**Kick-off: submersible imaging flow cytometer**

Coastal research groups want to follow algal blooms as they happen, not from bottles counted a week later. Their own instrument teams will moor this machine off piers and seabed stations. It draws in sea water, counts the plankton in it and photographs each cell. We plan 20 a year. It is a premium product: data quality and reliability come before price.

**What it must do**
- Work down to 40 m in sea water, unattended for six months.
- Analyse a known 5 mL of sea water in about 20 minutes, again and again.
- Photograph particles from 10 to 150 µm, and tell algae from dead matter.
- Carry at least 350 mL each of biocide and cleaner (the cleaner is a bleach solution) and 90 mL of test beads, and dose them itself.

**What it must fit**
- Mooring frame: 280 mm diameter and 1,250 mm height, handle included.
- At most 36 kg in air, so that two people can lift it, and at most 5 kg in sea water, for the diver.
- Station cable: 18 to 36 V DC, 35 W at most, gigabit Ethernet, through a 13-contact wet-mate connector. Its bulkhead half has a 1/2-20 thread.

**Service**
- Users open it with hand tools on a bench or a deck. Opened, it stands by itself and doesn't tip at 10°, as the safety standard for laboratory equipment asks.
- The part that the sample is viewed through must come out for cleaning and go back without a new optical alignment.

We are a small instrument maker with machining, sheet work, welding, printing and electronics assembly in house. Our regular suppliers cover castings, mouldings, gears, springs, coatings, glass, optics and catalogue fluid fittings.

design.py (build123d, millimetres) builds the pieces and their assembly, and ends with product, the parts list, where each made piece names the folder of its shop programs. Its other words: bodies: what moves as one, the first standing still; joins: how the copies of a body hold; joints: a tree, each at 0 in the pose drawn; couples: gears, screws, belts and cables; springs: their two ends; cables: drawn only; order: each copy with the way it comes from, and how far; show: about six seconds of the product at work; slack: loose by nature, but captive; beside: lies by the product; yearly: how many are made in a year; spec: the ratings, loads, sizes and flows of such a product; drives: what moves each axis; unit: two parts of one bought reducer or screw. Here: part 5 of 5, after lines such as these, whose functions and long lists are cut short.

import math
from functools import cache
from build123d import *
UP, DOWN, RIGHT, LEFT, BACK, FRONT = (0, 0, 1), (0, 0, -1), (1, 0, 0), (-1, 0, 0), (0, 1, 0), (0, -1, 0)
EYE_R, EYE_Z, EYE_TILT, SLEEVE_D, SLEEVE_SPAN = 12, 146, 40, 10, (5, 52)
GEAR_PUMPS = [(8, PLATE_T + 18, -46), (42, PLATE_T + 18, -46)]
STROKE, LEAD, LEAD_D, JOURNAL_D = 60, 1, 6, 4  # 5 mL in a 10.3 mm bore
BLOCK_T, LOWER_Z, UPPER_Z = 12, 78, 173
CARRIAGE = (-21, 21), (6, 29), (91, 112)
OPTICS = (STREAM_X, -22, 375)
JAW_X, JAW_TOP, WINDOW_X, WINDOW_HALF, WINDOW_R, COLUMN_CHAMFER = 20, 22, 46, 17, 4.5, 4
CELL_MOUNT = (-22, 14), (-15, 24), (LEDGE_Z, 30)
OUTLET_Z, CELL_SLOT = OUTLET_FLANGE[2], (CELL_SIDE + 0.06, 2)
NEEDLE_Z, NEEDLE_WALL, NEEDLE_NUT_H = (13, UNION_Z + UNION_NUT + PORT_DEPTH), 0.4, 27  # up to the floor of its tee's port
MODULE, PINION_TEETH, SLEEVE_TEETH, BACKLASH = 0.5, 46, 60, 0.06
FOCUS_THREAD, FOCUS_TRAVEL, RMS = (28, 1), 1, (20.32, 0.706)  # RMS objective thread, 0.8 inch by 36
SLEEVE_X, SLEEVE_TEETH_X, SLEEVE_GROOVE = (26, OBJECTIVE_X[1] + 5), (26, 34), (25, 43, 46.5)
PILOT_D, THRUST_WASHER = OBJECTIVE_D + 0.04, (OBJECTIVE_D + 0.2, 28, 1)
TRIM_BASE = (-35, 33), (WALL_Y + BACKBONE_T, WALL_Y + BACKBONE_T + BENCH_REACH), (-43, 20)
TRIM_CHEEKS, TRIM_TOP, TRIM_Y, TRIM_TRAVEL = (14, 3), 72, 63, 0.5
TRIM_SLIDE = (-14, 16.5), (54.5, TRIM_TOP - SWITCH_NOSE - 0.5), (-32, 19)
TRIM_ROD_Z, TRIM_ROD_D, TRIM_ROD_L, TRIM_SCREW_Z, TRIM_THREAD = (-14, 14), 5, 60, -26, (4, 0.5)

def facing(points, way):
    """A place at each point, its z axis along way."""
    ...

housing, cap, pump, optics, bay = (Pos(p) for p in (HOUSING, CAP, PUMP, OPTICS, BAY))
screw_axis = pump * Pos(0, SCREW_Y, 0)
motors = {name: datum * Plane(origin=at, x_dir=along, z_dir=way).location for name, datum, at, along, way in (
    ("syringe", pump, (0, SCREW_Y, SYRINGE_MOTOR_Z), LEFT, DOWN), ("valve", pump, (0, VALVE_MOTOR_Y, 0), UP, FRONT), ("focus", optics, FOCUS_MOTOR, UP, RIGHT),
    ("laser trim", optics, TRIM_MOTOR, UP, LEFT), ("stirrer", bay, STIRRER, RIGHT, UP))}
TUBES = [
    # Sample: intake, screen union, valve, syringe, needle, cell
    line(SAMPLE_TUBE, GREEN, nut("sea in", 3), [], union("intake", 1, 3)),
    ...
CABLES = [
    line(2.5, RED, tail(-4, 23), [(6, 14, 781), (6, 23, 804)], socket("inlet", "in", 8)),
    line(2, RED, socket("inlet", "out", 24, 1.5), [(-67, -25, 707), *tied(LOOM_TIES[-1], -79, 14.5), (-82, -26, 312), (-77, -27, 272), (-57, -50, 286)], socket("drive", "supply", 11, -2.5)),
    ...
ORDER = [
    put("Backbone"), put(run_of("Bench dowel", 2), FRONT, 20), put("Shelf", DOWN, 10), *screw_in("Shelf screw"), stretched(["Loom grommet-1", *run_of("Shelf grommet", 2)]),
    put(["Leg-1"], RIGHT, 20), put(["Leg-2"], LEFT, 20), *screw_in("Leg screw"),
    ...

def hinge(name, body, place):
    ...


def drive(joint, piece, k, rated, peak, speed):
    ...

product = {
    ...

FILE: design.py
    "joins": [
        ["Tube floor-1", "Pressure tube-1", "weld"],
        *[[f"Snorkel-{k}", f"Bulkhead-{k}", "crimp"] for k in (1, 2)],  # compression ferrules, which can be undone
        ["Needle-1", "Needle nut-1", "crimp"], ["Needle tee-1", "Needle-1", "crimp"],  # compression ferrules, which can be undone
        ["Inlet screen-1", "Snorkel-2", "crimp"], *[[f"Rope sleeve-{k}", "Handle rope-1", "crimp"] for k in (1, 2)],
        ["Face O-ring-1", "End cap-1", "press"], ["Cap O-ring-1", "End cap-1", "press"],  # greased, and held in their grooves by their stretch
        *[[f"Filter strap-{k}", f"Capsule filter-{k}", "clamp"] for k in (1, 2)],
        *[[f"Stir magnet-{k}", "Stir rotor-1", "glue"] for k in (1, 2)],
        ["Bearing outer-1", "Lower block-1", "press"], ["Bearing outer-2", "Upper block-1", "press"], ["Bearing outer-3", "Upper block-1", "press"],
        *[[f"Bearing inner-{k}", "Lead screw-1", "press"] for k in (1, 2, 3)],  # push fits: the collar clamps the upper two, and the lowest floats
        *[[f"Guide rod-{k}", "Lower block-1", "press"] for k in (1, 2)], *[[f"Rod bush-{k}", "Carriage-1", "press"] for k in range(1, 5)],
        ["Lead nut-1", "Carriage-1", "glue"], ["Home flag-1", "Carriage-1", "glue"], ["Index pin-1", "Coupling-2", "glue"],
        *[[f"Dowel-{k}", "Optics bracket-1", "press"] for k in range(1, 8)], *[[f"Dowel-{k}", "Optical block-1", "press"] for k in (8, 9)],
        *[[f"Bench dowel-{k}", "Backbone-1", "press"] for k in (1, 2)], ["Detector pin-1", "Detector block-1", "press"], *[[f"Trim rod-{k}", "Laser base-1", "press"] for k in (1, 2)],
        # Each mirror is bonded with its coated face against the slot's wall, which sets its angle
        ["Fold mirror-1", "Mirror block-1", "glue"], ["Fold mirror-2", "Optical block-1", "glue"], ["Dichroic-1", "Optical block-1", "glue"],
        ["Slot plug-1", "Mirror block-1", "glue"], ["Slot plug-2", "Optical block-1", "glue"], ["Grey slot plug-1", "Optical block-1", "glue"],
        ["Seal tape-1", "Optical block-1", "glue"], ["Desiccant-1", "Backbone-1", "glue"],  # self-adhesive, and peeled off for a change
        ["Condenser lens-1", "Condenser tube-1", "glue"], ["Green filter-1", "Mirror block-1", "glue"], ["Mirror cube-1", "Detector block-1", "glue"], ["Dichroic cube-1", "Detector block-1", "glue"],
        *[[f"Bag strap-{k}", f"Bag box-{k}", "glue"] for k in (1, 2)],  # self-adhesive pads, closed by hook and loop
        *[[f"Loom tie-{k}", "Backbone-1", "tie"] for k in range(1, 5)], *[[f"Leg tie-{k}", f"Leg-{(k + 1) // 2}", "tie"] for k in range(1, 5)],
    ],
    "joints": [
        {"name": "syringe", "type": "slide", "on": "chassis", "moves": "carriage", "at": list((screw_axis * Pos(0, 0, CARRIAGE[2][1])).position), "axis": UP, "range": [0, STROKE]},
        hinge("lead screw", "lead screw", screw_axis * Pos(0, 0, UPPER_Z)),
        hinge("valve", "valve rotor", pump * facing([(0, 0, 0)], BACK)[0]),
        {"name": "focus", "type": "screw", "on": "chassis", "moves": "objective", "at": list(Vector(OPTICS) + Vector(WINDOW_X, 0, 0)), "axis": RIGHT, "pitch": FOCUS_THREAD[1],
         "range": [s * 360 * FOCUS_TRAVEL / FOCUS_THREAD[1] for s in (-1, 1)]},
        hinge("focus pinion", "focus pinion", motors["focus"]),
        {"name": "laser trim", "type": "slide", "on": "chassis", "moves": "laser slide", "at": list(Vector(OPTICS) + Vector(0, TRIM_Y, 0)), "axis": LEFT, "range": [-TRIM_TRAVEL, TRIM_TRAVEL]},
        hinge("trim screw", "trim screw", motors["laser trim"]),
        hinge("stirrer", "stir rotor", motors["stirrer"]),
        hinge("handle", "handle", cap * facing([(0, 0, EYE_Z)], RIGHT)[0]) | {"slack": True},
        *[hinge(f"sheath pump {k + 1}", f"pump rotor {k + 1}", bay * Pos(at) * Pos(0, 0, 20)) for k, at in enumerate(GEAR_PUMPS)],
    ],
    "couples": [
        {"follows": "lead screw", "drive": "syringe", "ratio": -360 / LEAD, "between": ["Lead screw-1", "Lead nut-1"], "unit": True},
        {"follows": "focus pinion", "drive": "focus", "ratio": -SLEEVE_TEETH / PINION_TEETH, "between": ["Focus pinion-1", "Focus sleeve-1"]},
        {"follows": "trim screw", "drive": "laser trim", "ratio": -360 / TRIM_THREAD[1], "between": ["Trim screw-1", "Laser slide-1"]},
    ],
    "drives": [  # screws count at an efficiency of a quarter; the laser trim's rating is the thrust that its gearmotor's bearings take
        drive("syringe", "Syringe motor", 1, 150, 240, 3), drive("valve", "Valve motor", 1, 0.3, 0.45, 90), drive("focus", "Small motor", 1, 0.045, 0.07, 690),
        drive("laser trim", "Small motor", 2, 20, 30, 1.2), drive("stirrer", "Small motor", 3, 0.04, 0.06, 900),
        *[{"joint": f"sheath pump {k}", "by": [f"Gear pump-{k}", f"Pump rotor-{k}"], "rated": 0.006, "peak": 0.02, "speed": 18000} for k in (1, 2)],
    ],

    "springs": [{"copy": "Trim spring-1", "from": ["laser slide", list(Vector(OPTICS) + Vector(TRIM_SLIDE[0][0], TRIM_Y, TRIM_ROD_Z[0]))],
                 "to": ["chassis", list(Vector(OPTICS) + Vector(TRIM_BASE[0][0] + TRIM_CHEEKS[0], TRIM_Y, TRIM_ROD_Z[0]))]},
                {"copy": "Focus spring-1", "from": ["chassis", list(Vector(OPTICS) + Vector(CELL_MOUNT[0][1], 0, 0))], "to": ["objective", list(Vector(OPTICS) + Vector(SLEEVE_X[0] - THRUST_WASHER[2], 0, 0))]}],
    # Rails: 18 to 36 V, 2 A comes from the connector over the inlet board (fuse, polarity diode, surge clamp) and the red and black pair to the drive board.
    #   12 V, 3 A, drive board: computer (yellow), and over the capture board flash (red) and camera (black); motors, through a switch that ramps up in 8 ms and that a watchdog reset opens.
    #   5 V, 1 A, drive board: both controllers, encoders, home and index sensors and the home switches of focus and trim (blue), disk (grey), and over the capture board laser, detectors and climate sensor.
    # The syringe's brushless servo has a DRV8313 and a seven-way lead with its encoder; the controller reads its current, and the driver cuts it at 0.14 A (70 N, the valve's 7 bar).
    # Valve, focus, laser trim and stirrer motors each have a DRV8871, limited to 0.5 A, and a six-way lead with their encoder; each sheath pump has a DRV8871 and a pair.
    #. There is no stop button under water: on a leak or a silent computer the motors' rail is cut.
    # In the stack a plug's series and number of ways tell its lead. JST XH, supplies: 2 inlet, 3 capture board, 4 computer.
    #   JST PH: 2 laser and pumps, whose leads don't reach each other's sockets, 3 flash and camera, 4 sensors, 5 serial link, 6 gearmotors, 7 syringe, 8 detectors.
    "cables": TUBES + CABLES,
    "order": ORDER,  # set screws, studs, dome nuts and the gearmotors' screws go in with thread locker; every fastener that the sea wets is A4 and goes in with barrier paste, but for the anodes' screws
    "show": [
        {"move": {"valve": 135, "stirrer": 720, "sheath pump 1": 1440}, "seconds": 1},
        {"move": {"syringe": STROKE, "sheath pump 1": 3600}, "seconds": 1.5},
        {"move": {"valve": 0, "focus": 360, "laser trim": TRIM_TRAVEL, "sheath pump 2": 1440}, "seconds": 1},
        {"move": {"focus": 0, "laser trim": 0, "sheath pump 2": 2880}, "seconds": 0.5},
        {"move": {"syringe": 0, "sheath pump 2": 7200}, "seconds": 2.5, "steady": True},
    ],
    "spec": {
        "grams": 32000, "volts": 24, "watts": 35,
        "work": [{"drive": "syringe", "by": "motor", "out": "syringe", "travel": STROKE, "newtons": 45, "rated": 150}],  # the sea at 40 m on the plunger, and its seal
        "loads": [{"joint": "syringe", "newtons": 150}, {"on": "Guide button-1", "newtons": 100, "way": BACK}],  # the pump's rated thrust; the chassis lying on a button
        "flows": [{"of": "sea water", "bar": 4, "in": list(Vector(OPTICS) + Vector(0, 0, NEEDLE_Z[1] - 1)), "out": list(Vector(OPTICS) + Vector(0, 0, OUTLET_Z[0])), "bore": 0.15}],
    },
}
